**Background**

A plant that coats steel strip checks coating thickness by cutting samples, so faults show up hours late. It wants a floor-standing X-ray fluorescence scanner with two measuring heads, one for each side of the running strip. The builder is a small machine shop making 20 scanners a year. It has no moulds or casting patterns, and two fitters assemble with hand tools. The price is in the middle range: cost matters, but less than a stopped line.

**Goals**

- Cover strip up to 650 mm wide, whose centreline may lie anywhere in a band 400 mm wide.
- Measure both sides at the same place or at different places, scanning at 150 mm/s.
- Keep 40 mm clear between the two measuring faces.
- Let each head's distance to the pass line change by no more than 0.5 mm in a sweep.
- Check calibration with the strip in place.
- Let a head be removed and returned without realignment.

**Constraints**

- The strip runs level, 820 mm above the floor.
- Room: 2,500 mm across the line including all motion, 750 mm along it, 1,450 mm high.
- Mass: 180 kg at most, the limit of the plant's lift. Each head may weigh 25 kg.
- The floor may not be drilled. The machine must withstand a 250 N push on its top beam (IEC 61010-1) in any position.
- Supply: single-phase 230 V, 900 W.
- Surroundings: 10 to 35 °C, dust and oil mist.
- The line's fence gives a two-channel guard signal. Guard, stop button or power loss must end the X-ray beam, and no single fault may keep it on. A lamp shows when X-rays are on.
- Dose rate outside the machine: below 1 µSv/h.

The designer's answer:

**What the strip asks of the motion**

A 650 mm strip that may lie anywhere in a 400 mm band needs 1,050 mm of reach over the floor. Any one strip needs only 650 mm. I split the two. Each head travels 720 mm between its buffers, and a separate shift of 475 mm carries both to wherever the strip runs. The limit switches trip 15 mm before each buffer, so 690 and 445 mm are usable. Together they reach 1,135 mm.

The alternative is a fixed frame with longer scan axes. That adds 360 mm of stroke to both, and the screw chosen below, reckoned over its full span, would then whirl at about 710 rpm, under its working speed of 900.

The heads must also measure at different places, so each has its own axis. That makes three parallel horizontal axes: frame shift at z 405, lower scan at 535, upper scan at 1,105.

**Closed frame or open arm**

A C-frame could be drawn off the strip sideways, which is attractive. Its upper arm would be about 900 mm long. With a 25 kg head and its carriage (275 N) on an 80 x 80 beam (I about 1.9 million mm⁴), the tip sags 275 x 900³ / (3 x 70,000 x 1.9 million) = 0.5 mm. That uses the whole allowance before the root bends.

The same beam on two uprights 1,390 mm apart sags 275 x 1,390³ / (48 x 70,000 x 1.9 million) = 0.12 mm. I choose the closed O-frame. Its window is 1,270 x 490 mm clear. The price is that the strip must be cut or threaded to take the frame away.

**Standing without anchors**

The feet are 900 x 520 mm apart on rigid 80 mm pads, so the machine tips about a rim 490 mm from its middle. With frame and heads at one end, I estimate the centre of mass 266 mm off the middle. It then takes 1,565 N x 224 / 1,145 = 306 N on the top beam to tip it. This sets the shift's ends at -300 and +175 mm.

A 250 N push along the strip, right over one upright, puts up to 250 x 0.57 = 143 N m on its foot. Four M8 screws in a 40 mm square carry it, at about 1,780 N each, where class 8.8 stands over 16,000.

**One linear module, used three times**

At 20 machines a year, one module built 60 times is worth more than three tailored ones. Its beam is an aluminium extrusion, 1,470 mm long. Two hardened 10 mm shafts are rolled into its flanks, and each carriage runs on four grooved rollers. These hold in every direction, so the upper module simply hangs upside down. Two studs per carriage are eccentric by 0.5 mm and take up play.

The heaviest moving load is frame plus heads, about 105 kg. Stopping from 150 mm/s in the 15 mm between limit switch and buffer takes 105 x 0.15² / (2 x 0.015) = 79 N, plus friction.

- A toothed belt on a 32 mm pulley would get 0.64 / 0.016 = 40 N from a 200 W motor, so it would need a gearbox.
- A 16 x 10 ball screw gives 0.64 x 2π x 0.9 / 0.010 = 360 N directly, at 900 rpm. I estimate whirling at about 1,100 rpm over the full span, to be confirmed on the first run.

A double-row angular contact bearing fixes the screw at the motor end. The bearing at the far end floats, because the aluminium beam grows more than the steel screw.

The frame stands on two shift carriages 420 mm apart, joined by a 20 mm saddle plate. With both heads at one end, one carriage carries about 515 + 48 x 9.81 x 0.43 / 0.42 = 1,000 N. A 250 N push on the top beam adds 250 x 0.74 / 0.42 = 440 N. Along the strip, the same push puts 250 x 0.72 / 0.07 = 2,570 N on the four rollers of each shaft, along their axes. Their axial rating has still to be checked against it.

A stainless strip and two pile seals close each beam's slot. Wipers with oiled felts clean the shafts.

**The heads and their beam**

Each head is built on a 10 mm aluminium chassis carrying the X-ray tube and its supply. Four brass posts hold a deck with the counter and the board. A folded steel shield stands in grooves between the two plates. Outside are white folded aluminium covers.

The shutter is a brass drum that turns 90 degrees. A rotary solenoid opens it and a spring closes it. When shut, the beam ends on a zinc slug inside the drum, whose glow reaches the counter through a side port. Calibration is thus checked with the strip in place.

A head sits on a milled mount with one round and one diamond pin, so it returns to its place. A fan draws filtered air through it: 21 W in 1 l/s of air gives 21 / 1.2 = 18 K at most.

**Processes for twenty a year**

- Legs, uprights, beams and carriages are extruded sections, sawn, drilled and, where they need seats, milled.
- Saddle, head plates and bearing blocks are milled from 6061.
- Covers, cabinet, ducts and tray are laser cut and folded.
- Shutter parts are turned or milled from brass, except the cover, which is cut from sheet.
- Motors, screws, rollers, bearings, chains, tubes, counters and switchgear are bought.

**Cables, hose and safety circuit**

A large chain takes the cables from the base to the frame, and a small one takes the upper head's cable along the top beam. The lower head's cable runs inside a stretch hose that also brings its cooling air.

A safety relay reads the stop button, key switch and guard on two channels each. Two separate cores release each tube, and losing either stops it. Without power the shutter springs shut. The relay watches the lamp's current, so a dead lamp also stops the beam.

**Assembly and service**

The trestles come first, then the shift module, cabinet, tray and saddle. The O-frame is set on the saddle's two pins and clamped. The heads are built and tested on the bench, then screwed on. Chains, hose and wiring follow. Each ball nut is greased through a plugged port in its beam's slot. The cabinet door hangs on two pins while its screws are out.

**Check against the brief**

- Strip 650 mm wide: met, 690 mm of scan between the limit switches.
- Centreline band 400 mm: met, 445 mm of shift between the limit switches. The base stands off-centre to the line.
- Same or separate places: met, with independent axes.
- Speed 150 mm/s: met by motor and screw; whirling to be tested.
- Gap 40 mm: met, 48 mm.
- Distance change 0.5 mm: to be tested. The upper beam uses 0.12; the lower beams and saddle add to it as the heads' weight moves, and so does any bow in the extrusions. That sum has to be done before the test.
- Calibration check: built in; its repeatability to be tested.
- Head exchange: pins provided; repeatability to be tested.
- Pass line 820 mm: met, midway between the faces at 796 and 844.
- Across the line: the frame sweeps 2,172 mm. With the hose's loop I estimate 2,260 of 2,500; to be tested.
- Along the line: met, 682 mm over stop knob and key switch, and 707 with the leads behind the cabinet.
- Height: met, 1,276 mm to the top of the lamp.
- Mass 180 kg: about 160 by estimate, to be weighed.
- Head 25 kg: about 24 by estimate with its carriage, to be weighed.
- Push 250 N: 306 by estimate, to be tested.
- 900 W: met, three motors at 200 plus 24 V x 3.2 A = 677 W before losses. At 900 rpm a motor gives only 0.64 x 94 = 60 W, which leaves room for them.
- Heat and dust: filters and seals fitted; up to 53 °C inside a head at 35 °C outside, to be tested. The cabinet's temperature isn't worked out yet.
- Beam cut-off and lamp: designed in; every fault to be tried.
- Dose rate: to be surveyed. A beam with no head opposite meets the 9 mm aluminium floor of the other axis's beam. What passes that floor, and what the strip scatters out of the open gap, must be calculated first; the model has no skirts round the gap.
- Cost: not costed.

The weak spot is the pinch point. At the buffer, 20 mm remain between head and frame, and 13 once it is squeezed, so the 25 mm that spares a finger is missed. Stops 12 mm further in would leave 32 and 25, and 690 - 2 x 12 = 666 mm of scan would still cover the strip. The stop blocks and limit switches of both scan axes have to move in by that much, which the model doesn't have yet. The drives therefore limit thrust to 150 N at work, and the fence must stay in the stop circuit. Moving the stops in would not replace the fence: a hand needs 100 mm, and 690 - 2 x 80 = 530 mm of scan would no longer cover the strip.

design.py (build123d, millimetres) builds the pieces and their assembly, and ends with product, the parts list, where each made piece names the folder of its shop programs. Its other words: bodies: what moves as one, the first standing still; joins: how the copies of a body hold; joints: a tree, each at 0 in the pose drawn; stops: copies that meet at the end of a range; loops: pins that close a linkage; couples: gears, screws, belts and cables; cables: drawn only; order: each copy with the way it comes from, and how far; show: about six seconds of the product at work; slings: cloth or cord fast to two bodies; bends: pressed aside as the other moves; yearly: how many are made in a year; spec: the ratings, loads, sizes and flows of such a product; drives: what moves each axis; tools: tool points with their payload. Part 1 of 4:

FILE: design.py
"""Twin-head O-frame scanner for XRF coating thickness: a frame shift (A1) and two scan axes (A2, A3), all along X."""

import math
from collections import defaultdict
from typing import NamedTuple

from build123d import *


X, Y, Z = Vector(1, 0, 0), Vector(0, 1, 0), Vector(0, 0, 1)
BOTH = (-1, 1)
SUB = Mode.SUBTRACT
ON_FLOOR = (Align.CENTER, Align.CENTER, Align.MIN)

# Metric screws
PITCH = {3: 0.5, 4: 0.7, 5: 0.8, 6: 1, 8: 1.25, 10: 1.5, 16: 2}
TAP_DRILL = {3: 2.5, 4: 3.3, 5: 4.2, 6: 5, 8: 6.8, 16: 14}
CLEARANCE = {3: 3.4, 4: 4.5, 5: 5.5, 6: 6.6, 8: 9}
COUNTERBORE = {4: 8, 5: 9.5, 6: 11, 8: 14}
CAP_HEAD = {3: 5.5, 4: 7, 5: 8.5, 6: 10, 8: 13}
BUTTON_HEAD = {3: 5.7, 4: 7.6, 5: 9.5, 6: 10.5}
SUNK_HEAD = 2.24
CLINCH = {4: (5.4, 7.9), 5: (6.4, 8.7)}  # hole and body of a clinch nut
HEX_KEY = {3: 2.5, 4: 3, 5: 4, 6: 5, 8: 6}
DRILL_POINT = 118

# Frame profile, 80 x 80 with slot 8
SIDE, SIDE_R, SLOT_AT, CORE_D = 80, 4, 20, 6.8
HALF = SIDE / 2
SLOT_W, SLOT_LIP, SLOT_ROOM, SLOT_DEPTH = 8, 4.5, 16, 12.2

# Base
FOOT_X, FOOT_Y = 450, 260
PAD_D, PAD_H, STEM_M, STEM_TOP = 80, 24, 16, 100
FOOT_PLATE_Z, FOOT_PLATE_T = 40, 10
FOOT_BOSS_D, FOOT_BOSS_H = 26, 10  # in the leg's hollow
LEG_L, CROSS_L, CAP_T = 235, 600, 4
LEG_Z = FOOT_PLATE_Z + FOOT_PLATE_T
BASE_TOP = LEG_Z + LEG_L + SIDE

# Linear module: X along the beam, Z toward the carriage, the origin on the screw's axis
BEAM_L, BEAM_R = 1470, 3
BEAM_END = BEAM_L / 2
BORE_W, BORE_LOW, BORE_HIGH, MOUTH_W = 44, -31, 32, 28  # the room for the ball nut; its walls behind the slots carry the guide shafts
PORT_Y, PORT_Z = 31, 33  # screw ports
SHAFT_D, SHAFT_Y, SHAFT_Z, RELIEF_W, RELIEF_T = 10, 35, 20, 20, 2.5
SHAFT_PLAY, SHAFT_PIN_D, SHAFT_PIN_L = 0.06, 6, 8  # the shafts' turned ends dowel the bearing blocks
IDLE_L, END_PLATE_T, DRIVE_L = 48, 2, 28
HOUSING_L, HOUSING_W, HOUSING_R, COUPLING_ROOM = 57, 72, 6, 36
WINDOW_X, WINDOW_L, WINDOW_H, WINDOW_R = 29, 32, 18, 5.5
GUARD_L, GUARD_H, GUARD_T, GUARD_PITCH = 54, 26, 3, 43
STRIP_W, STRIP_T, STRIP_Z, STRIP_LAP, STRIP_BED, STRIP_SLOT = 14, 0.5, 36.5, 20, 22, 8
PILE = (MOUTH_W - STRIP_W) / 2  # a pile seal fills the mouth on each side of the strip
SCREW_D, LEAD = 16, 10  # rolled ball screw
IDLE_BEARING = (10, 26, 8)  # 6000, floating
FIXED_BEARING = (12, 28, 12)  # 3001 double-row angular contact
IDLE_SEAT, IDLE_BORE, FIXED_SEAT, FIXED_BORE = 12, 20, 9, 24
BEARING_PRESS = 0.01  # k5 on a journal, M7 in a seat
FIXED_SEAT_D = FIXED_BEARING[1] - BEARING_PRESS
IDLE_BEARING_X = -BEAM_END - 2 - IDLE_BEARING[2]
FIXED_BEARING_X = BEAM_END + DRIVE_L - FIXED_SEAT
LOCK_NUT_X = FIXED_BEARING_X + FIXED_BEARING[2]
LOCK_NUT_L, JOURNAL_D, JOURNAL_END = 8, 10, 788
COUPLING_X, COUPLING_D, COUPLING_L = 777, 30, 35
HOUSING_GAP = 0.2  # the housing stands off the drive block, on the fixed bearing's outer ring
HOUSING_X = BEAM_END + DRIVE_L + HOUSING_GAP
MOTOR_X = HOUSING_X + HOUSING_L
MOTOR_W, MOTOR_L, MOTOR_FLANGE_T = 60, 92, 8
MOTOR_PILOT, MOTOR_PCD, MOTOR_SHAFT_D, MOTOR_SHAFT_L = 50, 70, 14, 30  # 60 mm servo flange
NUT_D, NUT_L, NUT_FLANGE_D, NUT_FLANGE_T, NUT_FLATS, NUT_PCD = 28, 57, 48, 10, 40, 38  # DIN 69051 form B
DRIVER_L, DRIVER_LOW, DRIVER_HIGH, DRIVER_NECK, DRIVER_R = 25, -28, 29, 20, 4.5
TUNNEL_W, TUNNEL_H = STRIP_W + 1, 7
NIPPLE_X, GREASE_WAY, GREASE_X, GREASE_PORT = 6.5, 3, -45, 6.5  # the nut is greased through a port in the beam's slot
NIPPLE_FLATS, NIPPLE_ROOM = 34, 11  # the nipples stand on a step in the driver's flanks, with room for a socket
ACCESS_D = 13.5  # the corner screws go in through the beam's floor
CAR_L, CAR_W, CAR_LOW, CAR_FACE, CAR_WEB, CAR_SHOULDER, CAR_SKIRT = 140, 156, -3, 70, 50, 30, 4
WIPER_T = 6
FELT_T, FELT_POCKET, FELT_Y, FELT_TOP, FELT_R, FELT_PRESS, FELT_GAP = 4, 3.5, 54, 37, 3.5, 0.3, 0.5
CAR_REACH = CAR_L / 2 + WIPER_T
ROLLER_D, ROLLER_W, ROLLER_A, ROLLER_X, ECCENTRIC = 35, 15.9, 20.65, 45, 0.5  # LFR5201-10
ROLLER_Y = SHAFT_Y + ROLLER_A
STUD_M, STUD_POCKET = 10, (24, 13)
DOWEL_D, DOWEL_L, DOWEL_X = 6, 20, 28
DIAMOND_D, DIAMOND_L, DIAMOND_LAND, DIAMOND_ANGLE = 5.96, 8, 1, 60  # the second pin of each pair takes up 0.1 of the holes' distance each way
SHANK_D, SHANK_L, SHANK_PRESS, SHANK_SUNK = 8, 10, 0.02, 0.5  # its shank is p6 in H7, and the piece that it locates shuts it in
CLAMP_L, CLAMP_W, CLAMP_H, CLAMP_NOSE, CLAMP_SCREW_Y = 30, 16.5, 23.5, 4, 8.5
CLAMP_HEEL, CLAMP_RELIEF = 3, 0.8
STOP_L, STOP_W, STOP_LOW, STOP_HIGH, TONGUE_L, TONGUE_W, TONGUE_H = 60, 38, -32, 36, 30, 7.8, 3  # behind the beams
BUFFER_D, BUFFER_L, BUFFER_Y, BUFFER_Z, BUFFER_M, BUFFER_STUD = 20, 15, 27, 25, 6, 18  # where the carriage backs its wiper
SWITCH_L, SWITCH_W, SWITCH_H, SWITCH_GAP = 40, 16, 14, 2
SWITCH_COIL, SWITCH_SCREW_X = 16, 22  # the sensing head, and its distance from the screw
FLAG_W, FLAG_T, FLAG_STEP, FLAG_LOW = 48, 3, -8.5, -28
OVERRUN, HOME_STEP = 15, 60  # a limit switch trips so far before its buffer; braking from full speed takes 7

# Axes
SADDLE_L, SADDLE_T, SADDLE_CAR_X = 580, 20, 210
SADDLE_CLAMPS = {-1: (-255, -85, 85, 255), 1: (-SADDLE_CAR_X, -85, 85, SADDLE_CAR_X)}  # the rear row leaves the eccentric studs free
UPRIGHT_L, UPRIGHT_X = 490, (-745, 645)
A1_Z = BASE_TOP + HALF
SADDLE_Z = A1_Z + CAR_FACE
A2_Z = SADDLE_Z + SADDLE_T + HALF
A3_Z = A2_Z + UPRIGHT_L + SIDE
SHIFT_FROM, SHIFT_TO = -300, 175  # with both heads at either end it stands a push of 250 N on the top beam (IEC 61010-1)
SCAN_FROM, SCAN_TO = -430, 290  # a head stops 28 off the frame after its limit switch, and 13 off on a fully squeezed buffer
LOWER_X, UPPER_X = -380, 245
RATED_N, PEAK_N, SPEED = 360, 1080, 150  # 0.64 and 1.9 N m on a 10 mm lead at 90 per cent, 900 rpm; at work the drives limit the thrust to 150 N

# Head: in the carriage's coordinates
HEAD_L, HEAD_W, LID_L, COVER_T = 410, 300, 500, 2
PAN_Z, PAN_TOP, LID_Z, LID_TOP = 85, 125, 189, 261
LID_FROM = -HEAD_L / 2
LID_TO = LID_FROM + LID_L
INNER_W = HEAD_W - 2 * COVER_T - 0.4
MOUNT_L, MOUNT_H, MOUNT_POCKET, MOUNT_FLOOR = 240, 30, (176, 124, 10), 15
PLATE_T, POST_D, POST_L, POST_X, POST_Y = 10, 16, 135, 175, 139
CHASSIS_Z = CAR_FACE + MOUNT_H
FLOOR_Z = CHASSIS_Z + PLATE_T
DECK_Z = FLOOR_Z + POST_L
BAND_FROM, BAND_TO, BAND_Y, BAND_T = -198, 200, 130, 2
GROOVE_W, GROOVE_T, GROOVE_LEAD, BAND_IN, BAND_SEAL_T = 3, 3.4, 1, 2, 2  # the band stands in these, on foam squeezed by 30 per cent
AIR_Z, ELBOW_X, HOSE_THREAD, FAN_Y, FAN_W, FAN_T, FAN_PITCH = 157, -110, 50, 70, 60, 15, 50
BAFFLE_T, BAFFLE_H, BAFFLE_WAY = 17, 62, (9, 40)
TAB_L = 20
PAN_SCREWS_X = (-190, -63, 63, 190)
LID_SCREWS_X, BAY_SCREWS_X, LID_SCREW_HIGH, LID_SCREW_LOW = (-194, -74, 45, 164, 284), (213, 284), 250, 211
PATCH_X, PATCH_MID, PATCH_Z, PATCH_PITCH = 260, 75, 152, 18
PATCH_Y = [PATCH_MID + (k - 1.5) * PATCH_PITCH for k in range(4)]
PASS_SIZE, PASS_WINDOW, PASS_PITCH, PASS_BORE = (98, 50, 17), (74, 36), 86, 8.5  # split cable entries, whose windows pass the plugs and a finger
ENTRY_X, ENTRY_D = 180, 20
BEAM_X, TUBE_D, TUBE_L, TUBE_Z, TUBE_FOOT, PORT_TOP = -140, 60, 170, 146, 8, 178  # X-ray tube
PORT_D, PORT_H, FILTER_D, FILTER_T = 14, 2, 10, 0.5  # the tube's collar centres the shutter and holds the filter
SUPPLY_AT, SUPPLY_SIZE = (55, -20), (150, 110, 60)  # high-voltage module
COUNTER_X, COUNTER_Z, COUNTER_D, COUNTER_L = -104, 217, 40, 150  # proportional counter
PANE_X, PANE_HOLE, PANE_D, PANE_BORE, PANE_FLANGE, PANE_FLANGE_T, FILM_T = -128, 70, 76, 64, 96, 3.5, 0.25
BOARD_AT, BOARD_L, BOARD_W, BOARD_T, BOARD_GAP, HEADER_H = (247, 50), 70, 140, 1.6, 8, 8.5

# Shutter: the rotor along X, the beam along Z
BLOCK_FROM, BLOCK_TO, BLOCK_W, BLOCK_LOW, BLOCK_HIGH = -27, 10, 52, -23, 25
SHUTTER_Z = PORT_TOP - BLOCK_LOW
DRUM_D, DRUM_L, DRUM_ROOM, ROTOR_END, RAY_D, SIDE_PORT_Z = 32, 14, 33, -21, 9, 8
SLUG_D, SLUG_FLOOR = 5, 11.5
SHUTTER_BEARING, SHUTTER_SEAT, SHUTTER_SEAT_D, SHUTTER_BORE, ROTOR_COLLAR = (8, 16, 5), -18, 16.03, 13, 10.4
ROTOR_JOURNAL = SHUTTER_BEARING[0] + BEARING_PRESS / 2  # k5 of a miniature bearing
CLIP_GROOVE, CLIP_T, CLIP_WAY, SOLENOID_SHAFT = 6, 0.7, 0.75, 4
PIN_D, PIN_L, PIN_R, PIN_IN, PIN_ANGLE, SHUTTER_TURN, PIN_WAY = 3, 10, 12, 6.5, 45, 90, (4, 3)
SHUTTER_COVER_T = 3
MAGNET_D, MAGNET_L, MAGNET_ANGLE, SENSOR_M, SENSOR_GAP, SENSOR_L = 4, 2, 225, 5, 1.5, 22
COLLIMATOR_D, COLLIMATOR_L, COLLIMATOR_SEAT, COLLIMATOR_SPIGOT, COLLIMATOR_BORE = 17, 10, (14, 6), 14.04, 11  # a spot of 17 on the strip, 139 from the focus

# Ducts, hose, beacon
DUCT_W, DUCT_T, DUCT_LIP, DUCT_PINCH = 40, 0.8, 14, 0.3
DUCT_LEAD, DUCT_LEAD_ANGLE, DUCT_SCREW_Z = 5, 25, 29.2  # the walls turn in at their edges, and two screws hold each lid
SIDE_DUCT_L, SIDE_DUCT_Z, TOP_DUCT_L, TOP_DUCT_X, TOP_DUCT_RISE, DUCT_NOTCH = 446, 823, 535, 420, 4, (45, 10, 27)
HOSE_Y, HOSE_Z, HOSE_D, HOSE_ROOT, HOSE_BORE, HOSE_PITCH, HOSE_CABLE = -240, 410, 70, 62, 58, 9, 7
SOCKET_D, SOCKET_T, SOCKET_WEB, PLUG_D, PLUG_L = 20, 3, 6, 18, 45  # the cable in the hose is plugged in at both cuffs
HOSE_TURN_X, HOSE_R, HOSE_ANGLE, CUFF_D, CUFF_L, SPIGOT_D = -868, 100, 135, 76, 22, 60
HOLDER_X, HOLDER_T, HOLDER_W, HOLDER_FOOT, HOLDER_FOOT_T, HOLDER_R = -426, 28, 72, 112, 14, 5.5
ELBOW_R, ELBOW_LEG = 40, 54
BEACON_D, BEACON_FOOT, BEACON_BASE, BEACON_LENS, BEACON_CAP = 70, (100, 30), 49, 73, 5
SENSOR_BOX_X, SPLITTER_X = (-700, 630), -680
TRUNK_Y, TRUNK_LIFT, TIES_X = -64, 6, (-240, -20)
TRUNK_Z = SADDLE_Z + SADDLE_T + TRUNK_LIFT

# Cabinet: its back wall on x = 0
CABINET_AT = (FOOT_X + HALF, 0, 212)
CABINET_D, CABINET_L, CABINET_H, CABINET_T, CABINET_LIP = 142, 600, 300, 1.5, 22
GASKET_T, DOOR_GAP, DOOR_T = 6, 4, 4  # sleeves stop the door with the foam squeezed by a third
DOOR_X = CABINET_D + DOOR_GAP
STOP_AT, LEGEND_D, KNOB_D = (76, 94), 94, 38
VENT_AT, VENT_W, VENT_CUT = (75, -68), 116, 92
OUTLET_AT = (75, 68)
PANEL_FROM, PANEL_TO, PANEL_H, PANEL_T, PANEL_X = -70, 275, 250, 4, 10  # mounting plate
DRIVES_Y, DRIVE_SIZE, RAILS_Z, RAIL_Y, RAIL_L = (-25, 25, 75), (110, 40, 160), (-62, 63), 185, 170
WALL_GLANDS = ((-128, 15), (-98, 15), (-128, 45), (-98, 45), (-113, -15), (-160, 30), (-160, 60))
REAR_GLANDS, TOP_GLANDS = ((35, -128), (50, -8), (66, -128)), ((35, 92), (70, 92))
CONTROLS_X, CONTROLS_Z = 108, {"Main switch": -100, "Key switch": -55, "Reset": -20}  # in the rear wall


class Chain(NamedTuple):
    """An energy chain: a straight run from the fixed end, a half turn, and a straight run to the moving end."""

    pitch: float
    height: float
    width: float
    cheek: float
    before: int
    after: int
    end: float

    @property
    def links(self):
        return self.before + TURN_PINS - 1 + self.after

    @property
    def foot(self):
        return self.height / 2 + CHAIN_HOVER

    @property
    def rise(self):
        return self.pitch / math.tan(math.radians(TURN_STEP / 2))


TURN_PINS, CHAIN_HOVER, LINK_BACK, LINK_BEND = 8, 2, 1, 29
TURN_STEP = 180 / TURN_PINS
BIG_CHAIN, BIG_CHAIN_Y, BIG_TURN_X = Chain(50, 35, 54, 3.5, 8, 6, 50), -113, -64
SMALL_CHAIN, SMALL_CHAIN_Y, SMALL_TURN_X = Chain(32, 22, 36, 2.5, 3, 12, 48), -104, -135
END_SCREW_X, END_SCREW_Y = 38, 8
BIG_FIXED = Vector(BIG_TURN_X + BIG_CHAIN.before * BIG_CHAIN.pitch, BIG_CHAIN_Y, SADDLE_Z + SADDLE_T - BIG_CHAIN.foot - BIG_CHAIN.rise)
BIG_MOVING_X = BIG_TURN_X + BIG_CHAIN.after * BIG_CHAIN.pitch
SMALL_FIXED = Vector(SMALL_TURN_X + SMALL_CHAIN.before * SMALL_CHAIN.pitch, SMALL_CHAIN_Y, A3_Z - PAN_Z + SMALL_CHAIN.foot + SMALL_CHAIN.rise)
SMALL_MOVING_X = SMALL_TURN_X + SMALL_CHAIN.after * SMALL_CHAIN.pitch
TRAY_FROM, TRAY_TO, TRAY_W, TRAY_H, TRAY_T, FINGER_PITCH, FINGER_SLOT = -350, 455, 62, 22, 1.5, 12.5, (4, 11)
RUNNER_W, RUNNER_H, RUNNER_T, SLEEVE_D, BRACKET_T = 60, 20, 2, 8, 6
TRAY_Z = BIG_FIXED.Z - BIG_CHAIN.foot - TRAY_T
RUNNER_Z = TRAY_Z - RUNNER_H
TRAY_SCREWS_X, TRAY_SCREW_Y = (-325, 398), 22
CHAIN_POST_W, CHAIN_POST_T, CHAIN_PLATE_T = 38, 4, 4


# ---------------------------------------------------------------- holes and sections


class Drilling(NamedTuple):
    """A hole from its mouth; a thread has its major diameter."""

    at: Vector
    into: Vector
    d: float
    depth: float
    kind: str = "drill"
    blind: bool = False
    sink: float = 0
    counter: tuple = (0, 0)

    @property
    def drilled(self):
        """The depth of the full diameter that the drill leaves."""
        return self.depth + self.blind * {"tap": 3 * PITCH.get(self.d, 0), "ream": 1, "drill": 0}[self.kind]

    @property
    def drill(self):
        return {"tap": TAP_DRILL.get(self.d), "ream": self.d - (0.2 if self.d > 4 else 0.1), "drill": self.d}[self.kind]


def plain(points, into, d, depth, **more):
    return [Drilling(Vector(p), into, d, depth, **more) for p in points]


def clear(points, into, m, depth, sunk=False, counter=0):
    return plain(points, into, CLEARANCE[m], depth, sink=SUNK_HEAD * m * sunk, counter=(COUNTERBORE[m], counter) if counter else (0, 0))


def tapped(points, into, m, depth, blind=True):
    return plain(points, into, m, depth, kind="tap", blind=blind)


def pin_seats(reach, z, depth):
    """For a round dowel at -X, that deep, and a diamond pin at +X."""
    return [h for x, d, deep in ((-reach, DOWEL_D, depth), (reach, SHANK_D, SHANK_L + SHANK_SUNK)) for h in plain([(x, 0, z)], -Z, d, deep, kind="ream", blind=True)]


def facing(at, way, along=None):
    """The place at a point whose Z points that way."""
    return Plane(origin=at, x_dir=along, z_dir=way).location


def drill(holes):
    """Cuts the holes into the piece that is being built."""
    cutters = []
    for h in holes:
        r, low = h.d / 2, h.counter[1]
        mouth = [(h.sink / 2, 0), (r, h.sink / 2 - r)] if h.sink else [(h.counter[0] / 2, 0), (h.counter[0] / 2, low), (r, low)] if low else [(r, 0)]
        pilot = [(h.drill / 2, h.depth), (h.drill / 2, h.drilled)] if h.drilled > h.depth else []
        tip = h.drilled + h.blind * h.drill / 2 / math.tan(math.radians(DRILL_POINT / 2))
        side = Face(Wire.make_polygon([(u, 0, v) for u, v in [(0, 0), *mouth, (r, h.depth), *pilot, (0, tip)]]))
        cutters.append(Solid.revolve(side, 360, Axis.Z).moved(facing(h.at, h.into)))
    add(cutters, mode=SUB)


def slab(xs, ys, zs, mode=Mode.ADD):
    """A block between two values on each axis."""
    spans = [sorted(s) for s in (xs, ys, zs)]
    with Locations(tuple(a for a, _ in spans)):
        Box(*(b - a for a, b in spans), align=Align.MIN, mode=mode)


def rod(at, way, d, length, mode=Mode.ADD):
    """A cylinder from a point, that way."""
    with Locations(facing(at, way)):
        Cylinder(d / 2, length, align=ON_FLOOR, mode=mode)


def across(size):
    return -size / 2, size / 2


def half_section(points):
    """The half section (radius, z) of a round piece."""
    with BuildSketch(Plane.XZ) as section:
        Polygon(*points, align=None)
    return section.sketch


def bent(plane, points, t):
    """The section of a sheet along its middle line, with an inside radius of one thickness."""
    with BuildSketch(plane) as section:
        with BuildLine():
            FilletPolyline(*points, radius=1.5 * t)
        trace(line_width=t)
    return section.sketch


def t_slot():
    """Slot 8, open toward +X."""
    flank = [(HALF, SLOT_W / 2), (HALF - SLOT_LIP, SLOT_W / 2), (HALF - SLOT_LIP, SLOT_ROOM / 2), (HALF - SLOT_LIP - 3, SLOT_ROOM / 2), (HALF - SLOT_DEPTH, SLOT_W / 2 + 0.3)]
    with BuildSketch() as slot:
        Polygon(*flank, *[(u, -v) for u, v in reversed(flank)], align=None)
    return slot.sketch


def profile_section():
    with BuildSketch() as section:
        RectangleRounded(SIDE, SIDE, SIDE_R)
        with PolarLocations(0, 4):
            with Locations((0, -SLOT_AT), (0, SLOT_AT)):
                add(t_slot(), mode=SUB)
        with GridLocations(2 * SLOT_AT, 2 * SLOT_AT, 2, 2):
            Circle(CORE_D / 2, mode=SUB)
        with PolarLocations(0, 2, angular_range=180):  # hollows
            RectangleRounded(74, 19, 2, mode=SUB)
        RectangleRounded(24, 24, 2, mode=SUB)
        with GridLocations(67.5, 67.5, 2, 2):
            RectangleRounded(6.5, 6.5, 1.5, mode=SUB)
    return section.sketch


def beam_section():
    with BuildSketch() as section:
        RectangleRounded(SIDE, SIDE, BEAM_R)
        with Locations((0, (BORE_LOW + BORE_HIGH) / 2)):
            RectangleRounded(BORE_W, BORE_HIGH - BORE_LOW, 4, mode=SUB)
        with Locations((0, HALF)):
            Rectangle(MOUTH_W, HALF, mode=SUB)
        for side in BOTH:
            with Locations(Location((0, -SLOT_AT, 0), 90 - 90 * side)):
                add(t_slot(), mode=SUB)
            with Locations((side * HALF, SHAFT_Z)):
                Rectangle(2 * RELIEF_T, RELIEF_W, mode=SUB)
            with Locations((side * SHAFT_Y, SHAFT_Z)):
                Circle((SHAFT_D + SHAFT_PLAY) / 2, mode=SUB)
            with Locations((side * 32.5, -1)):  # hollow
                RectangleRounded(8, 15, 2, mode=SUB)
        with GridLocations(2 * PORT_Y, 2 * PORT_Z, 2, 2):
            Circle(TAP_DRILL[6] / 2, mode=SUB)
    return section.sketch


def carriage_section(stock=0):
    """The stock stands on the seats of studs and nut driver, which are milled in one setting."""
    edge, skirt, inner = CAR_W / 2, CAR_W / 2 - CAR_SKIRT, HALF + 2
    flank = [(edge, CAR_FACE), (edge, 40), (edge - 3, 40), (edge - 3, 35), (edge, 35), (edge, CAR_LOW), (skirt, CAR_LOW), (skirt, CAR_SHOULDER), (inner, CAR_SHOULDER), (inner, CAR_WEB)]
    with BuildSketch() as section:
        Polygon(*reversed(flank), *[(-u, v) for u, v in flank], align=None)
        fillet(section.vertices().group_by(Axis.Y)[-1], BEAM_R)
        if stock:
            with Locations((-ROLLER_Y, CAR_SHOULDER), (0, CAR_WEB), (ROLLER_Y, CAR_SHOULDER)):
                Rectangle(STUD_POCKET[0], 2 * stock)
    return section.sketch


def grid(us, vs):
    return [(u, v) for u in us for v in vs]


def pair(size):
    return -size, size


# ---------------------------------------------------------------- base

CORES = grid(pair(SLOT_AT), pair(SLOT_AT))
CORE_THREAD = 25
LEG_HOLES = tapped([(u, v, 0) for u, v in CORES], Z, 8, CORE_THREAD) + tapped([(u, v, LEG_L) for u, v in CORES], -Z, 8, CORE_THREAD)
UPRIGHT_HOLES = tapped([(u, v, 0) for u, v in CORES], Z, 8, CORE_THREAD) + tapped([(u, v, UPRIGHT_L) for u, v in CORES], -Z, 8, CORE_THREAD)
CROSS_GRIP = 29  # the heads sit below the hollow, on the solid quarter that lies on the leg
CROSS_HOLES = clear([(u, HALF, side * (FOOT_Y - u)) for u in pair(SLOT_AT) for side in BOTH], -Y, 8, SIDE, counter=SIDE - CROSS_GRIP)
FOOT_PLATE_SCREWS = clear([(u, v, 0) for u, v in CORES], Z, 8, FOOT_PLATE_T, sunk=True)
STEM_THREAD = tapped([(0, 0, 0)], Z, STEM_M, FOOT_PLATE_T + FOOT_BOSS_H, blind=False)


def make_leg():
    with BuildPart() as leg:
        extrude(profile_section(), LEG_L)
        drill(LEG_HOLES)
    return leg.part


def make_upright():
    with BuildPart() as upright:
        extrude(profile_section(), UPRIGHT_L)
        drill(UPRIGHT_HOLES)
    return upright.part


def make_cross_member():
    with BuildPart() as member:
        extrude(profile_section(), CROSS_L / 2, both=True)
        drill(CROSS_HOLES)
    return member.part


def make_foot_plate():
    with BuildPart() as plate:
        with BuildSketch():
            RectangleRounded(SIDE, SIDE, SIDE_R)
        extrude(amount=FOOT_PLATE_T)
        rod((0, 0, FOOT_PLATE_T), Z, FOOT_BOSS_D, FOOT_BOSS_H)
        drill(FOOT_PLATE_SCREWS + STEM_THREAD)
    return plate.part


def make_end_cap():
    with BuildPart() as cap:
        with BuildSketch():
            RectangleRounded(SIDE, SIDE, SIDE_R)
        extrude(amount=CAP_T)
        chamfer(cap.edges().group_by(Axis.Z)[-1], 1)
        for u, v in CORES:
            rod((u, v, 0), -Z, CORE_D + 0.1, 12)  # crush ribs that bite 0.05 into the core bore
    return cap.part


def make_foot_pad():
    """Rigid on its stem, so that the machine stands on the pads' rims."""
    with BuildPart() as pad:
        revolve(half_section([(0, 0), (PAD_D / 2, 0), (PAD_D / 2, 6), (PAD_D / 2 - 6, 13), (20, PAD_H), (STEM_M / 2, PAD_H), (STEM_M / 2, 10), (0, 10)]))
    return pad.part


def make_foot_stem():
    with BuildPart() as stem:
        rod((0, 0, 10), Z, STEM_M, STEM_TOP - 10)
        with BuildSketch(Plane.XY.offset(PAD_H)):
            RegularPolygon(9, 6, major_radius=False)
        extrude(amount=6)
    return stem.part


def make_slot_nut():
    """Its origin lies on the profile's face, X along the slot; a sprung ball keeps it where it is put."""
    flank = [(3.9, -3.5), (3.9, -SLOT_LIP), (7, -SLOT_LIP), (7, -7.5), (4.2, -11)]
    with BuildPart() as nut:
        with BuildSketch(Plane.YZ):
            Polygon(*flank, *[(-u, v) for u, v in reversed(flank)], align=None)
        extrude(amount=10, both=True)
        with Locations((6.5, 0, 2 - SLOT_DEPTH)):
            Sphere(2)
        rod((0, 0, 0), -Z, 6, SLOT_DEPTH, SUB)
    return nut.part


# ---------------------------------------------------------------- linear module

PORTS = grid(pair(PORT_Y), pair(PORT_Z))
PORT_HOLES = [h for side in BOTH for h in tapped([(side * BEAM_END, u, v) for u, v in PORTS], -side * X, 6, 22)]
UPRIGHT_SCREWS_X = [x + u for x in UPRIGHT_X for u in pair(SLOT_AT)]
# The corner screws' heads bear under the beam's lips and draw these straight onto the upright, so that no preload crosses the hollow
FRAME_SCREWS = plain([(x, y, -HALF) for x, y in grid(UPRIGHT_SCREWS_X[1:], pair(SLOT_AT))], Z, CLEARANCE[8], SIDE, counter=(ACCESS_D, HALF + BORE_HIGH))
GREASE_WALL = HALF - SLOT_DEPTH - BORE_W / 2
GREASE_HOLE = {side: plain([(GREASE_X, side * (HALF - SLOT_DEPTH), -SLOT_AT)], -side * Y, GREASE_PORT, GREASE_WALL) for side in BOTH}  # each beam has the one that faces front
BEAM_FLOOR = HALF + BORE_LOW
FRAME_DOWELS = plain([(x, 0, -HALF) for x in pair(140)], Z, DOWEL_D, BEAM_FLOOR, kind="ream")
BOX_SCREWS = clear([(x, 0, 12) for x in pair(14)], -Z, 4, 12)
BOX_Y = -12
LOWER_BEAM_HOLES = tapped([(x + h.at.X, BOX_Y, -HALF) for x in SENSOR_BOX_X for h in BOX_SCREWS], Z, 4, BEAM_FLOOR, blind=False)
BEACON_SCREWS = clear([(x, 0, 5) for x in pair(42)], -Z, 5, 5)
UPPER_BEAM_HOLES = tapped([(h.at.X, 0, -HALF) for h in BEACON_SCREWS], Z, 5, BEAM_FLOOR, blind=False)

IDLE_PINS, DRIVE_PINS = (plain([(0, y, SHAFT_Z) for y in pair(SHAFT_Y)], way, SHAFT_PIN_D, SHAFT_PIN_L + 1, kind="ream", blind=True) for way in (-X, X))
IDLE_SCREWS = clear([(-IDLE_L, u, v) for u, v in PORTS], X, 6, IDLE_L, counter=7)
IDLE_FRAME_SCREWS = clear([(UPRIGHT_SCREWS_X[0] + BEAM_END, y, -HALF) for y in pair(SLOT_AT)], Z, 8, SIDE, sunk=True)
END_PLATE_SCREWS = clear([(-END_PLATE_T, y, 0) for y in pair(PORT_Y)], X, 3, END_PLATE_T)
IDLE_END_THREADS = tapped([(-IDLE_L, h.at.Y, 0) for h in END_PLATE_SCREWS], X, 3, 7)
STRIP_SCREWS = clear([(x, 0, STRIP_Z + STRIP_T) for x in pair(BEAM_END + STRIP_LAP / 2)], -Z, 4, STRIP_T)
IDLE_STRIP_THREAD = tapped([(-STRIP_LAP / 2, 0, STRIP_Z)], -Z, 4, 9)
DRIVE_STRIP_THREAD = tapped([(STRIP_LAP / 2, 0, STRIP_Z)], -Z, 4, 9)
DRIVE_SCREWS = clear([(DRIVE_L, u, v) for u, v in PORTS], -X, 6, DRIVE_L, counter=7)
HOUSING_SCREWS = clear([(HOUSING_L, u, v) for u, v in grid(pair(29), pair(15))], -X, 5, HOUSING_L, counter=12)
DRIVE_THREADS = tapped([(DRIVE_L, h.at.Y, h.at.Z) for h in HOUSING_SCREWS], -X, 5, 12)
MOTOR_BOLTS = grid(pair(MOTOR_PCD / math.sqrt(8)), pair(MOTOR_PCD / math.sqrt(8)))
MOTOR_SCREWS = clear([(MOTOR_FLANGE_T, u, v) for u, v in MOTOR_BOLTS], -X, 5, MOTOR_FLANGE_T)
GUARD_SCREWS = clear([(WINDOW_X + x, -HOUSING_W / 2 - GUARD_T, 0) for x in across(GUARD_PITCH)], Y, 3, GUARD_T)
GUARD_THREADS = tapped([(h.at.X, -HOUSING_W / 2, 0) for h in GUARD_SCREWS], Y, 3, 6)
MOTOR_THREADS = tapped([(HOUSING_L, u, v) for u, v in MOTOR_BOLTS], -X, 5, 14)
NUT_BOLTS = grid(pair(NUT_PCD / math.sqrt(8)), pair(NUT_PCD / math.sqrt(8)))
NUT_SCREWS = clear([(-DRIVER_L / 2 - NUT_FLANGE_T, u, v) for u, v in NUT_BOLTS], X, 5, NUT_FLANGE_T)
DRIVER_NUT_THREADS = tapped([(-DRIVER_L / 2, u, v) for u, v in NUT_BOLTS], X, 5, 13)
DRIVER_SCREWS = clear([(x, 0, CAR_FACE) for x in pair(6.5)], -Z, 6, CAR_FACE - CAR_WEB, counter=9)
DRIVER_THREADS = tapped([(h.at.X, 0, CAR_WEB) for h in DRIVER_SCREWS], -Z, 6, CAR_WEB - STRIP_Z - TUNNEL_H / 2, blind=False)
NIPPLE_THREADS = [h for side in BOTH for h in tapped([(NIPPLE_X, side * NIPPLE_FLATS / 2, -SLOT_AT)], -side * Y, 6, 7)]
BLIND_AT = Vector(NIPPLE_X, 0, DRIVER_LOW)
GREASE_WAYS = plain([NIPPLE_THREADS[0].at], Y, GREASE_WAY, NIPPLE_FLATS) + plain([BLIND_AT], Z, GREASE_WAY, -DRIVER_LOW - NUT_D / 2 + 0.5)
GREASE_THREADS = NIPPLE_THREADS + tapped([BLIND_AT], Z, 4, 5.5)
ROLLERS = grid(pair(ROLLER_X), pair(ROLLER_Y))
STUD_HOLES = plain([(x + ECCENTRIC * (y > 0), y, CAR_FACE) for x, y in ROLLERS], -Z, STUD_M, CAR_FACE - CAR_SHOULDER, kind="ream", counter=STUD_POCKET)
CAR_BOLTS = grid(pair(50), pair(25))
CAR_THREADS = tapped([(x, y, CAR_FACE) for x, y in CAR_BOLTS], -Z, 8, CAR_FACE - CAR_WEB, blind=False)
CAR_DOWELS = pin_seats(DOWEL_X, CAR_FACE, DOWEL_L / 2)
WIPER_SCREWS = clear([(WIPER_T, y, 42) for y in pair(64)], -X, 4, WIPER_T)
OIL_HOLES = plain([(0, y, SHAFT_Z) for y in pair((HALF + FELT_Y) / 2)], X, 3, WIPER_T)
WIPER_THREADS = [h for side in BOTH for h in tapped([(side * CAR_L / 2, w.at.Y, w.at.Z) for w in WIPER_SCREWS], -side * X, 4, 8)]
SCAN_FLAG_Z, SHIFT_FLAG_Z = 8, CAR_FACE + SADDLE_T / 2
FLAG_THREADS = tapped([(x, CAR_W / 2, SCAN_FLAG_Z) for x in pair(10)], -Y, 4, CAR_SKIRT, blind=False)
CLAMP_SCREW = clear([(0, CLAMP_SCREW_Y, CLAMP_H)], -Z, 6, CLAMP_H)
STOP_SCREWS = clear([(x, STOP_W, -SLOT_AT) for x in pair(20)], -Y, 6, STOP_W, counter=STOP_W - 14)
STOP_THREADS = [h for side in BOTH for h in tapped([(side * STOP_L / 2, BUFFER_Y, BUFFER_Z)], -side * X, BUFFER_M, BUFFER_STUD + 2)]
SWITCH_SCREW = clear([(SWITCH_SCREW_X, SWITCH_W, 0)], -Y, 6, SWITCH_W, counter=7)


def beam(holes):
    with BuildPart() as body:
        extrude(Plane.YZ * beam_section(), BEAM_END, both=True)
        drill(PORT_HOLES + holes)
    return body.part


def make_shift_beam():
    return beam(GREASE_HOLE[-1])


def make_lower_beam():
    return beam(GREASE_HOLE[-1] + FRAME_SCREWS + FRAME_DOWELS + LOWER_BEAM_HOLES)


def make_upper_beam():
    return beam(GREASE_HOLE[1] + FRAME_SCREWS + UPPER_BEAM_HOLES)


def make_guide_shaft():
    end, pin, r, tip = BEAM_END - 0.2, (SHAFT_PIN_D - 0.02) / 2, SHAFT_D / 2, BEAM_END + SHAFT_PIN_L
    half = [(r, end - LEAD_IN), (r - LEAD_IN, end), (pin, end), (pin, tip - LEAD_IN), (pin - LEAD_IN, tip), (0, tip)]
    with BuildPart() as shaft:
        with BuildSketch():
            Polygon(*[(x, y) for y, x in half], *[(-x, y) for y, x in reversed(half)], align=None)
        revolve(axis=Axis.X)
    return shaft.part


def slot_seal(driver_x):
    """Its pile bears on the cover strip's edge, and lies pressed back wherever the nut driver stands."""
    root, tip = DRIVER_NECK / 2, STRIP_W / 2
    with BuildPart() as seal:
        with BuildSketch():
            with Locations((0, tip + PILE / 2)):
                Rectangle(BEAM_L, PILE)
            Polygon(*[(driver_x + side * (DRIVER_L / 2 + run), y) for side, run, y in ((-1, PILE, tip), (1, PILE, tip), (1, 0, root), (-1, 0, root))], align=None, mode=SUB)
        extrude(amount=PILE / 2, both=True)
    return seal.part


def make_access_cap():
    with BuildPart() as cap:
        rod((0, 0, 0), Z, ACCESS_D + 0.4, 4)
        chamfer(cap.edges().sort_by(Axis.Z)[-1], LEAD_IN)
    return cap.part


def make_port_plug():
    with BuildPart() as plug:
        rod((0, 0, 0), Z, GREASE_PORT + 0.4, GREASE_WALL)
        rod((0, 0, 0), -Z, SLOT_W - 0.4, 2)
        rod((0, 0, 0), -Z, 4, SLOT_DEPTH - 1)
    return plug.part


def make_grease_nipple():
    """DIN 3405, straight."""
    with BuildPart() as nipple:
        with BuildSketch():
            RegularPolygon(3.5, 6, major_radius=False)
        extrude(amount=3)
        rod((0, 0, 0), -Z, 6, 5)
        drill([Drilling(Vector(0, 0, 3), -Z, 2, 8, sink=6)])
    return nipple.part


def block_outline():
    with BuildSketch(Plane.YZ) as outline:
        RectangleRounded(SIDE, SIDE, BEAM_R)
    return outline.sketch


LEAD_IN = 0.5


def seat(at, into, d, depth):
    """A bored seat with its lead-in chamfer."""
    drill([Drilling(Vector(at), into, d, depth, sink=d + 2 * LEAD_IN)])


def make_idle_block():
    with BuildPart() as block:
        extrude(block_outline(), -IDLE_L)
        seat((0, 0, 0), -X, IDLE_BEARING[1], IDLE_SEAT)
        rod((0, 0, 0), -X, IDLE_BORE, IDLE_L, SUB)
        slab((-IDLE_L, 0), across(STRIP_BED), (STRIP_Z, HALF), SUB)
        drill(IDLE_PINS + IDLE_SCREWS + IDLE_FRAME_SCREWS + IDLE_END_THREADS + IDLE_STRIP_THREAD)
    return block.part


def make_end_plate():
    with BuildPart() as plate:
        with BuildSketch(Plane.YZ):
            RectangleRounded(SIDE - 4, SIDE - 2, BEAM_R)
        extrude(amount=-END_PLATE_T)
        drill(END_PLATE_SCREWS)
    return plate.part


def make_drive_block():
    with BuildPart() as block:
        extrude(block_outline(), DRIVE_L)
        seat((DRIVE_L, 0, 0), -X, FIXED_SEAT_D, FIXED_SEAT)
        rod((0, 0, 0), X, FIXED_BORE, DRIVE_L, SUB)
        slab((0, DRIVE_L), across(STRIP_BED), (STRIP_Z, HALF), SUB)
        drill(DRIVE_PINS + DRIVE_SCREWS + DRIVE_THREADS + DRIVE_STRIP_THREAD)
    return block.part


HOUSING_SEAT, HOUSING_WEB, PILOT_DEPTH = FIXED_BEARING[2] - FIXED_SEAT - HOUSING_GAP, 7, 3.5


def make_motor_housing():
    """Centred on the fixed bearing's outer ring, which it clamps; the window reaches the coupling's hub on the ball screw."""
    with BuildPart() as housing:
        with BuildSketch(Plane.YZ):
            RectangleRounded(HOUSING_W, HOUSING_W, HOUSING_R)
        extrude(amount=HOUSING_L)
        seat((0, 0, 0), X, FIXED_BEARING[1], HOUSING_SEAT)
        rod((0, 0, 0), X, FIXED_BORE, HOUSING_L, SUB)
        rod((HOUSING_WEB, 0, 0), X, COUPLING_ROOM, HOUSING_L, SUB)
        seat((HOUSING_L, 0, 0), -X, MOTOR_PILOT, PILOT_DEPTH)
        with BuildSketch(Plane.XZ):
            with Locations((WINDOW_X, 0)):
                RectangleRounded(WINDOW_L, WINDOW_H, WINDOW_R)
        extrude(amount=HOUSING_W, mode=SUB)
        drill(HOUSING_SCREWS + MOTOR_THREADS + GUARD_THREADS)
    return housing.part


def make_coupling_guard():
    with BuildPart() as guard:
        with BuildSketch(Plane.XZ.offset(HOUSING_W / 2)):
            with Locations((WINDOW_X, 0)):
                RectangleRounded(GUARD_L, GUARD_H, 4)
        extrude(amount=GUARD_T)
        drill(GUARD_SCREWS)
    return guard.part


def make_cover_strip():
    """Drawn taut with 200 N before its screws are tightened; it then sags 0.8, well within the seals' pile."""
    with BuildPart() as strip:
        slab(pair(BEAM_END + STRIP_LAP), across(STRIP_W), (STRIP_Z, STRIP_Z + STRIP_T))
        with BuildSketch(Plane.XY.offset(STRIP_Z)):
            with Locations([(h.at.X, h.at.Y) for h in STRIP_SCREWS]):
                SlotOverall(STRIP_SLOT, CLEARANCE[4])
        extrude(amount=STRIP_T, mode=SUB)
    return strip.part


def make_nut_driver():
    """Joins the ball nut to the carriage; the cover strip runs through its tunnel, and grease from either nipple to the nut's oil hole."""
    flank = [(NUT_FLATS / 2, DRIVER_LOW), (NUT_FLATS / 2, DRIVER_HIGH - 5), (DRIVER_NECK / 2, DRIVER_HIGH), (DRIVER_NECK / 2, CAR_WEB)]
    with BuildPart() as driver:
        with BuildSketch(Plane.YZ) as outline:
            Polygon(*flank, *[(-u, v) for u, v in reversed(flank)], align=None)
            fillet(outline.vertices().filter_by_position(Axis.Y, DRIVER_HIGH - 1, DRIVER_HIGH + 1), 2 * DRIVER_R)
            with Locations((0, STRIP_Z)):
                SlotOverall(TUNNEL_W, TUNNEL_H, mode=SUB)
        extrude(amount=DRIVER_L / 2, both=True)
        for side in BOTH:
            slab((NIPPLE_X - NIPPLE_ROOM / 2, DRIVER_L / 2), (side * NIPPLE_FLATS / 2, side * NUT_FLATS / 2), (DRIVER_LOW, DRIVER_HIGH), SUB)
        seat((-DRIVER_L / 2, 0, 0), X, NUT_D, DRIVER_L)
        drill(DRIVER_NUT_THREADS + DRIVER_THREADS + GREASE_THREADS)
        drill(GREASE_WAYS)
    return driver.part


def make_carriage():
    with BuildPart() as carriage:
        extrude(Plane.YZ * carriage_section(), CAR_L / 2, both=True)
        drill(STUD_HOLES + CAR_THREADS + CAR_DOWELS + DRIVER_SCREWS + WIPER_THREADS + FLAG_THREADS)
    return carriage.part


def felt_pocket(side):
    low = SHAFT_Z - RELIEF_W / 2 + FELT_GAP
    with BuildSketch(Plane.YZ) as pocket:
        with Locations((side * (FELT_Y + SHAFT_Y - FELT_R) / 2, (low + FELT_TOP) / 2)):
            RectangleRounded(FELT_Y - SHAFT_Y + FELT_R, FELT_TOP - low, FELT_R)
    return pocket.sketch


def wiper_blank():
    with BuildPart() as blank:
        with BuildSketch(Plane.YZ):
            with Locations((0, (CAR_LOW + CAR_FACE - 1) / 2)):
                RectangleRounded(CAR_W, CAR_FACE - 1 - CAR_LOW, BEAM_R)
            RectangleRounded(SIDE + 2 * FELT_GAP, SIDE + 2 * FELT_GAP, BEAM_R, mode=SUB)
        extrude(amount=WIPER_T)
        drill(WIPER_SCREWS)
    return blank.part


def make_wiper():
    """Clamps a felt on each guide shaft against the carriage's end."""
    with BuildPart() as wiper:
        add(wiper_blank())
        for side in BOTH:
            extrude(felt_pocket(side), FELT_POCKET, dir=X, mode=SUB)
        drill(OIL_HOLES)
    return wiper.part


def make_felt():
    """Oiled through the wiper; its tongue reaches into the beam's relief and presses on the shaft."""
    with BuildPart() as felt:
        extrude(felt_pocket(1), FELT_T / 2, both=True)
        slab(pair(FELT_T), (0, HALF - RELIEF_T + FELT_GAP), (0, HALF), SUB)
        slab(pair(FELT_T), (0, HALF + FELT_GAP), (SHAFT_Z + RELIEF_W / 2 - FELT_GAP, HALF), SUB)
        rod((-FELT_T, SHAFT_Y, SHAFT_Z), X, SHAFT_D - 2 * FELT_PRESS, 2 * FELT_T, SUB)
    return felt.part


def make_beam_clamp():
    """It stands on its heel, so that the screw draws its nose onto the lower lip of the beam's slot; y = 0 is the beam's flank."""
    lip = HALF - SLOT_AT - SLOT_W / 2
    with BuildPart() as clamp:
        slab(across(CLAMP_L), (0.3, CLAMP_W), (CLAMP_RELIEF, CLAMP_H))
        slab(across(CLAMP_L), (CLAMP_W - CLAMP_HEEL, CLAMP_W), (0, CLAMP_RELIEF))
        slab(across(CLAMP_L), (-CLAMP_NOSE, 0.3), (lip, CLAMP_H))
        drill(CLAMP_SCREW)
    return clamp.part


def make_stop_block():
    """The tongue lies in the beam's slot and takes the buffer's moment."""
    with BuildPart() as block:
        with BuildSketch(Plane.XZ):
            with Locations((0, (STOP_LOW + STOP_HIGH) / 2)):
                RectangleRounded(STOP_L, STOP_HIGH - STOP_LOW, 2)
        extrude(amount=-STOP_W)
        slab(across(TONGUE_L), (-TONGUE_H, 0), [z - SLOT_AT for z in across(TONGUE_W)])
        drill(STOP_SCREWS + STOP_THREADS)
    return block.part


def flag_screws(z):
    return clear([(h.at.X, CAR_W / 2 + FLAG_T, z) for h in FLAG_THREADS], -Y, 4, FLAG_T)


def flag(z):
    """Its stepped lip covers the face of the inductive switches in the beam's slot."""
    y, lip = (CAR_W + FLAG_T) / 2, HALF + SWITCH_W + SWITCH_GAP + FLAG_T / 2
    with BuildPart() as sheet:
        extrude(bent(Plane.YZ, [(y, z + 8), (y, FLAG_STEP), (lip, FLAG_STEP), (lip, FLAG_LOW)], FLAG_T), FLAG_W / 2, both=True)
        drill(flag_screws(z))
    return sheet.part


def make_scan_flag():
    return flag(SCAN_FLAG_Z)


def make_shift_flag():
    return flag(SHIFT_FLAG_Z)


def make_buffer():
    with BuildPart() as buffer:
        rod((0, 0, 0), Z, BUFFER_D, BUFFER_L)
        fillet(buffer.edges().sort_by(Axis.Z)[-1], 2)
        rod((0, 0, 0), -Z, BUFFER_M, BUFFER_STUD)
    return buffer.part


def make_switch():
    """Its origin lies under the sensing head; a rib in the beam's slot keeps it straight."""
    with BuildPart() as switch:
        slab((-SWITCH_COIL / 2, SWITCH_L - SWITCH_COIL / 2), (0, SWITCH_W), across(SWITCH_H))
        slab(across(SWITCH_COIL), (-TONGUE_H, 0), across(TONGUE_W))
        drill(SWITCH_SCREW)
    return switch.part


def make_ball_screw():
    idle_end, thread_end = IDLE_BEARING_X + IDLE_BEARING[2], LOCK_NUT_X + LOCK_NUT_L + 1
    with BuildPart() as screw:
        rod((IDLE_BEARING_X - 1, 0, 0), X, IDLE_BEARING[0] + BEARING_PRESS, IDLE_BEARING[2] + 1)
        rod((idle_end, 0, 0), X, SCREW_D, FIXED_BEARING_X - idle_end)
        rod((FIXED_BEARING_X, 0, 0), X, FIXED_BEARING[0], thread_end - FIXED_BEARING_X)
        rod((thread_end, 0, 0), X, JOURNAL_D, JOURNAL_END - thread_end)
        chamfer([e for x in (IDLE_BEARING_X - 1, JOURNAL_END) for e in screw.edges().filter_by_position(Axis.X, x, x)], LEAD_IN)
    return screw.part


def make_ball_nut():
    start = -DRIVER_L / 2 - NUT_FLANGE_T
    with BuildPart() as nut:
        with BuildSketch(Plane.YZ.offset(start)):
            Circle(NUT_FLANGE_D / 2)
            Rectangle(NUT_FLATS, NUT_FLANGE_D + 1, mode=Mode.INTERSECT)
        extrude(amount=NUT_FLANGE_T)
        rod((start, 0, 0), X, NUT_D - 0.04, NUT_L)
        rod((start, 0, 0), X, SCREW_D + 0.1, NUT_L, SUB)
        rod((NIPPLE_X, 0, 0), -Z, GREASE_WAY, NUT_D, SUB)
        drill(NUT_SCREWS + clear([(start, 0, z) for z in across(NUT_PCD)], X, 5, NUT_FLANGE_T))
    return nut.part


def inner_ring(bore, outside, width):
    with BuildPart() as ring:
        rod((0, 0, 0), Z, bore + 0.32 * (outside - bore), width)
        rod((0, 0, 0), Z, bore, width, SUB)
    return ring.part

def outer_ring(bore, outside, width):
    """With its balls and seals."""
    inside, land, r = (bore + 0.32 * (outside - bore)) / 2 + 0.05, (outside - 0.28 * (outside - bore)) / 2, outside / 2
    face = [(inside, 0.3), (land, 0.3), (land, 0), (r - 0.3, 0), (r, 0.3)]
    with BuildPart() as ring:
        revolve(half_section(face + [(u, width - v) for u, v in reversed(face)]))
    return ring.part


def make_lock_nut():
    with BuildPart() as nut:
        revolve(half_section([(6, 0), (8.5, 0), (8.5, 0.6), (11, 0.6), (11, LOCK_NUT_L), (6, LOCK_NUT_L)]))
        with PolarLocations(11, 4):
            Box(3, 3, 3 * LOCK_NUT_L, mode=SUB)
    return nut.part


def make_coupling():
    split = JOURNAL_END + 1 - COUPLING_X
    with BuildPart() as coupling:
        rod((0, 0, 0), Z, COUPLING_D, COUPLING_L)
        for z in range(11, COUPLING_L - 11, 3):  # bellows
            rod((0, 0, z), Z, COUPLING_D, 1, SUB)
            rod((0, 0, z), Z, COUPLING_D - 4, 1)
        rod((0, 0, 0), Z, JOURNAL_D, split, SUB)
        rod((0, 0, split), Z, MOTOR_SHAFT_D, COUPLING_L, SUB)
    return coupling.part


ROTOR_D, ROTOR_L = 30, 50


def make_motor_flange():
    with BuildPart() as flange:
        with BuildSketch(Plane.YZ):
            RectangleRounded(MOTOR_W, MOTOR_W, 5)
        extrude(amount=MOTOR_FLANGE_T)
        rod((0, 0, 0), -X, MOTOR_PILOT - 0.04, 3)
        rod((-3, 0, 0), X, MOTOR_SHAFT_D + 0.1, MOTOR_FLANGE_T + 3, SUB)
        drill(MOTOR_SCREWS)
    return flange.part


MOTOR_PLUG = Vector(55, 44, 0)


def make_motor_stator():
    with BuildPart() as stator:
        rod((MOTOR_FLANGE_T, 0, 0), X, MOTOR_W, MOTOR_L - MOTOR_FLANGE_T)
        fillet(stator.edges().sort_by(Axis.X)[-1], 6)
        rod((66, 0, 0), X, MOTOR_W, 1, SUB)
        rod((66, 0, 0), X, MOTOR_W - 2, 1)
        with BuildSketch(Plane.YZ.offset(70)):  # flutes over the screws of the encoder's cap
            with PolarLocations(MOTOR_W / 2, 4, start_angle=45):
                Circle(4)
        extrude(amount=MOTOR_L, mode=SUB)
        rod(MOTOR_PLUG, -Y, 18, 18)  # hybrid socket for power and encoder
        rod((MOTOR_FLANGE_T, 0, 0), X, ROTOR_D + 1, ROTOR_L + 1, SUB)
    return stator.part


def make_motor_rotor():
    with BuildPart() as rotor:
        rod((-MOTOR_SHAFT_L, 0, 0), X, MOTOR_SHAFT_D, MOTOR_SHAFT_L + MOTOR_FLANGE_T + 0.5)
        chamfer(rotor.edges().sort_by(Axis.X)[0], LEAD_IN)
        rod((MOTOR_FLANGE_T + 0.5, 0, 0), X, ROTOR_D, ROTOR_L)
    return rotor.part


ROLLER_BORE, STUD_COLLAR, STUD_TOP = 18, 21, CAR_FACE - 1


def make_track_roller():
    with BuildPart() as roller:
        Cylinder(ROLLER_D / 2, ROLLER_W)
        Torus(ROLLER_A, SHAFT_D / 2 + 0.02, mode=SUB)
        Cylinder(ROLLER_BORE / 2 + 0.03, ROLLER_W, mode=SUB)
    return roller.part


def stud(offset):
    """With the roller's inner ring; z = 0 is the roller's middle."""
    face, seat_z = ROLLER_W / 2 + 0.05, CAR_SHOULDER - SHAFT_Z
    with BuildPart() as body:
        Cylinder(ROLLER_BORE / 2, 2 * face)
        rod((0, 0, face), Z, STUD_COLLAR, seat_z - face)
        with BuildSketch(Plane.XY.offset(-face)):
            RegularPolygon(STUD_COLLAR / 2, 6, major_radius=False)
        extrude(amount=-5)
        rod((offset, 0, seat_z), Z, STUD_M, STUD_TOP - CAR_SHOULDER)
    return body.part


def make_plain_stud():
    return stud(0)


def make_eccentric_stud():
    return stud(ECCENTRIC)


# ---------------------------------------------------------------- saddle, ducts, chains, hose

SADDLE_SCREWS = clear([(c + x, y, SADDLE_T) for c in pair(SADDLE_CAR_X) for x, y in CAR_BOLTS], -Z, 8, SADDLE_T, counter=9)
SADDLE_DOWELS = plain([(c + x, 0, SADDLE_T) for c in pair(SADDLE_CAR_X) for x in pair(DOWEL_X)], -Z, DOWEL_D, SADDLE_T, kind="ream")
SADDLE_PINS = pin_seats(FRAME_DOWELS[-1].at.X, SADDLE_T, DOWEL_L - BEAM_FLOOR + 1)
CHAIN_PLATE_X, CHAIN_PLATE_Y = (210, 290), (-58, -140)
CHAIN_PLATE_SCREWS = clear([(x, -68, CHAIN_PLATE_T) for x in (220, 280)], -Z, 6, CHAIN_PLATE_T)
CHAIN_PLATE_END = clear([(BIG_MOVING_X + END_SCREW_X, BIG_CHAIN_Y + y, CHAIN_PLATE_T) for y in pair(END_SCREW_Y)], -Z, 4, CHAIN_PLATE_T)
SADDLE_THREADS = tapped([(x, y, SADDLE_T) for side, xs in SADDLE_CLAMPS.items() for x, y in grid(xs, [side * (HALF + CLAMP_SCREW_Y)])] + [(h.at.X, h.at.Y, SADDLE_T) for h in CHAIN_PLATE_SCREWS], -Z, 6, 14, blind=True)
STUD_ACCESS = plain([(c + h.at.X, h.at.Y, SADDLE_T) for c in pair(SADDLE_CAR_X) for h in STUD_HOLES if h.at.Y > 0], -Z, STUD_POCKET[0], SADDLE_T)  # for a socket on the eccentrics' nuts
SADDLE_FLAG_THREADS = tapped([(h.at.X, -CAR_W / 2, SADDLE_T / 2) for h in FLAG_THREADS], Y, 4, 8)


def make_saddle():
    with BuildPart() as saddle:
        with BuildSketch():
            RectangleRounded(SADDLE_L, CAR_W, BEAM_R)
        extrude(amount=SADDLE_T)
        drill(SADDLE_SCREWS + SADDLE_DOWELS + SADDLE_PINS + SADDLE_THREADS + SADDLE_FLAG_THREADS + STUD_ACCESS)
    return saddle.part


def make_chain_plate():
    with BuildPart() as plate:
        slab(CHAIN_PLATE_X, CHAIN_PLATE_Y, (0, CHAIN_PLATE_T))
        fillet(plate.edges().filter_by(Axis.Z), 4)
        drill(CHAIN_PLATE_SCREWS + CHAIN_PLATE_END)
    return plate.part


POST_TOP = SMALL_FIXED.Z + SMALL_CHAIN.foot - A3_Z
CHAIN_POST_HOLES = clear([(h.at.X, 0, HALF + CHAIN_POST_T) for h in BEACON_SCREWS], -Z, 5, CHAIN_POST_T)
CHAIN_POST_END = clear([(SMALL_FIXED.X + END_SCREW_X, SMALL_CHAIN_Y + y, POST_TOP + CHAIN_POST_T) for y in pair(END_SCREW_Y)], -Z, 4, CHAIN_POST_T)
POST_FRONT = SMALL_CHAIN_Y - 31
CHAIN_BRACKET_SCREWS = clear([(0, POST_FRONT, z) for z in (HALF + 16, POST_TOP - 11)], Y, 5, CHAIN_POST_T)
CHAIN_POST_THREADS = tapped([h.at + CHAIN_POST_T * Y for h in CHAIN_BRACKET_SCREWS], Y, 5, CHAIN_POST_T, blind=False)


def make_chain_post():
    """Lies under the beacon and carries the chain bracket; its origin lies on the upper beam's axis."""
    front, arm = POST_FRONT + 1.5 * CHAIN_POST_T, HALF + CHAIN_POST_T / 2
    with BuildPart() as post:
        extrude(bent(Plane.YZ, [(0, arm), (front, arm), (front, POST_TOP - CHAIN_POST_T)], CHAIN_POST_T), CHAIN_POST_W / 2, both=True)
        with BuildSketch(Plane.XY.offset(HALF)):
            RectangleRounded(BEACON_FOOT[0], CHAIN_POST_W, 5)
        extrude(amount=CHAIN_POST_T)
        drill(CHAIN_POST_HOLES + CHAIN_POST_THREADS)
    return post.part


def make_chain_bracket():
    """Holds the small chain's fixed end from above."""
    front, top = POST_FRONT + CHAIN_POST_T / 2, POST_TOP + CHAIN_POST_T / 2
    with BuildPart() as bracket:
        extrude(bent(Plane.YZ, [(front, HALF), (front, top), (SMALL_CHAIN_Y + 18, top)], CHAIN_POST_T), CHAIN_POST_W / 2, both=True)
        drill(CHAIN_BRACKET_SCREWS + CHAIN_POST_END)
    return bracket.part


def duct_screws(length, rise=0):
    return clear([(x, -rise, DUCT_T) for x in pair(length / 2 - 40)], -Z, 6, DUCT_T)


def duct_lid_screws(length, side, d):
    return plain([(x, side * (DUCT_W / 2 - DUCT_PINCH), DUCT_SCREW_Z) for x in pair(length / 2 - 80)], -side * Y, d, 3 * DUCT_T)


def duct(length, side, rise=0):
    """A channel along X on z = 0; the lid's screws come from that side."""
    y, low, top = DUCT_W / 2 - 1.5 * DUCT_T, DUCT_T / 2, DUCT_W - 2 * DUCT_T
    wall = [(y, low), (y, top - DUCT_LEAD), (y - DUCT_LEAD * math.tan(math.radians(DUCT_LEAD_ANGLE)), top)]
    with BuildPart() as channel:
        extrude(bent(Plane.YZ, [*[(-u, v) for u, v in reversed(wall)], *wall], DUCT_T), length / 2, both=True)
        drill(duct_screws(length, rise) + duct_lid_screws(length, side, 2.2))
        if rise:  # cables come in from below
            slab((length / 2 - DUCT_NOTCH[0], length / 2), (-DUCT_W, 0), DUCT_NOTCH[1:], SUB)
    return channel.part


def duct_lid(length, side):
    """Its lips ride down the channel's turned-in edges and spring onto the walls."""
    y, top = (DUCT_W - DUCT_T) / 2 - DUCT_PINCH, DUCT_W - DUCT_T / 2
    with BuildPart() as lid:
        extrude(bent(Plane.YZ, [(-y, DUCT_W - DUCT_LIP), (-y, top), (y, top), (y, DUCT_W - DUCT_LIP)], DUCT_T), length / 2, both=True)
        drill(duct_lid_screws(length, side, 3.2))
    return lid.part


def make_side_duct():
    return duct(SIDE_DUCT_L, -1)


def make_side_duct_lid():
    return duct_lid(SIDE_DUCT_L, -1)


def make_top_duct():
    return duct(TOP_DUCT_L, 1, TOP_DUCT_RISE)


def make_top_duct_lid():
    return duct_lid(TOP_DUCT_L, 1)
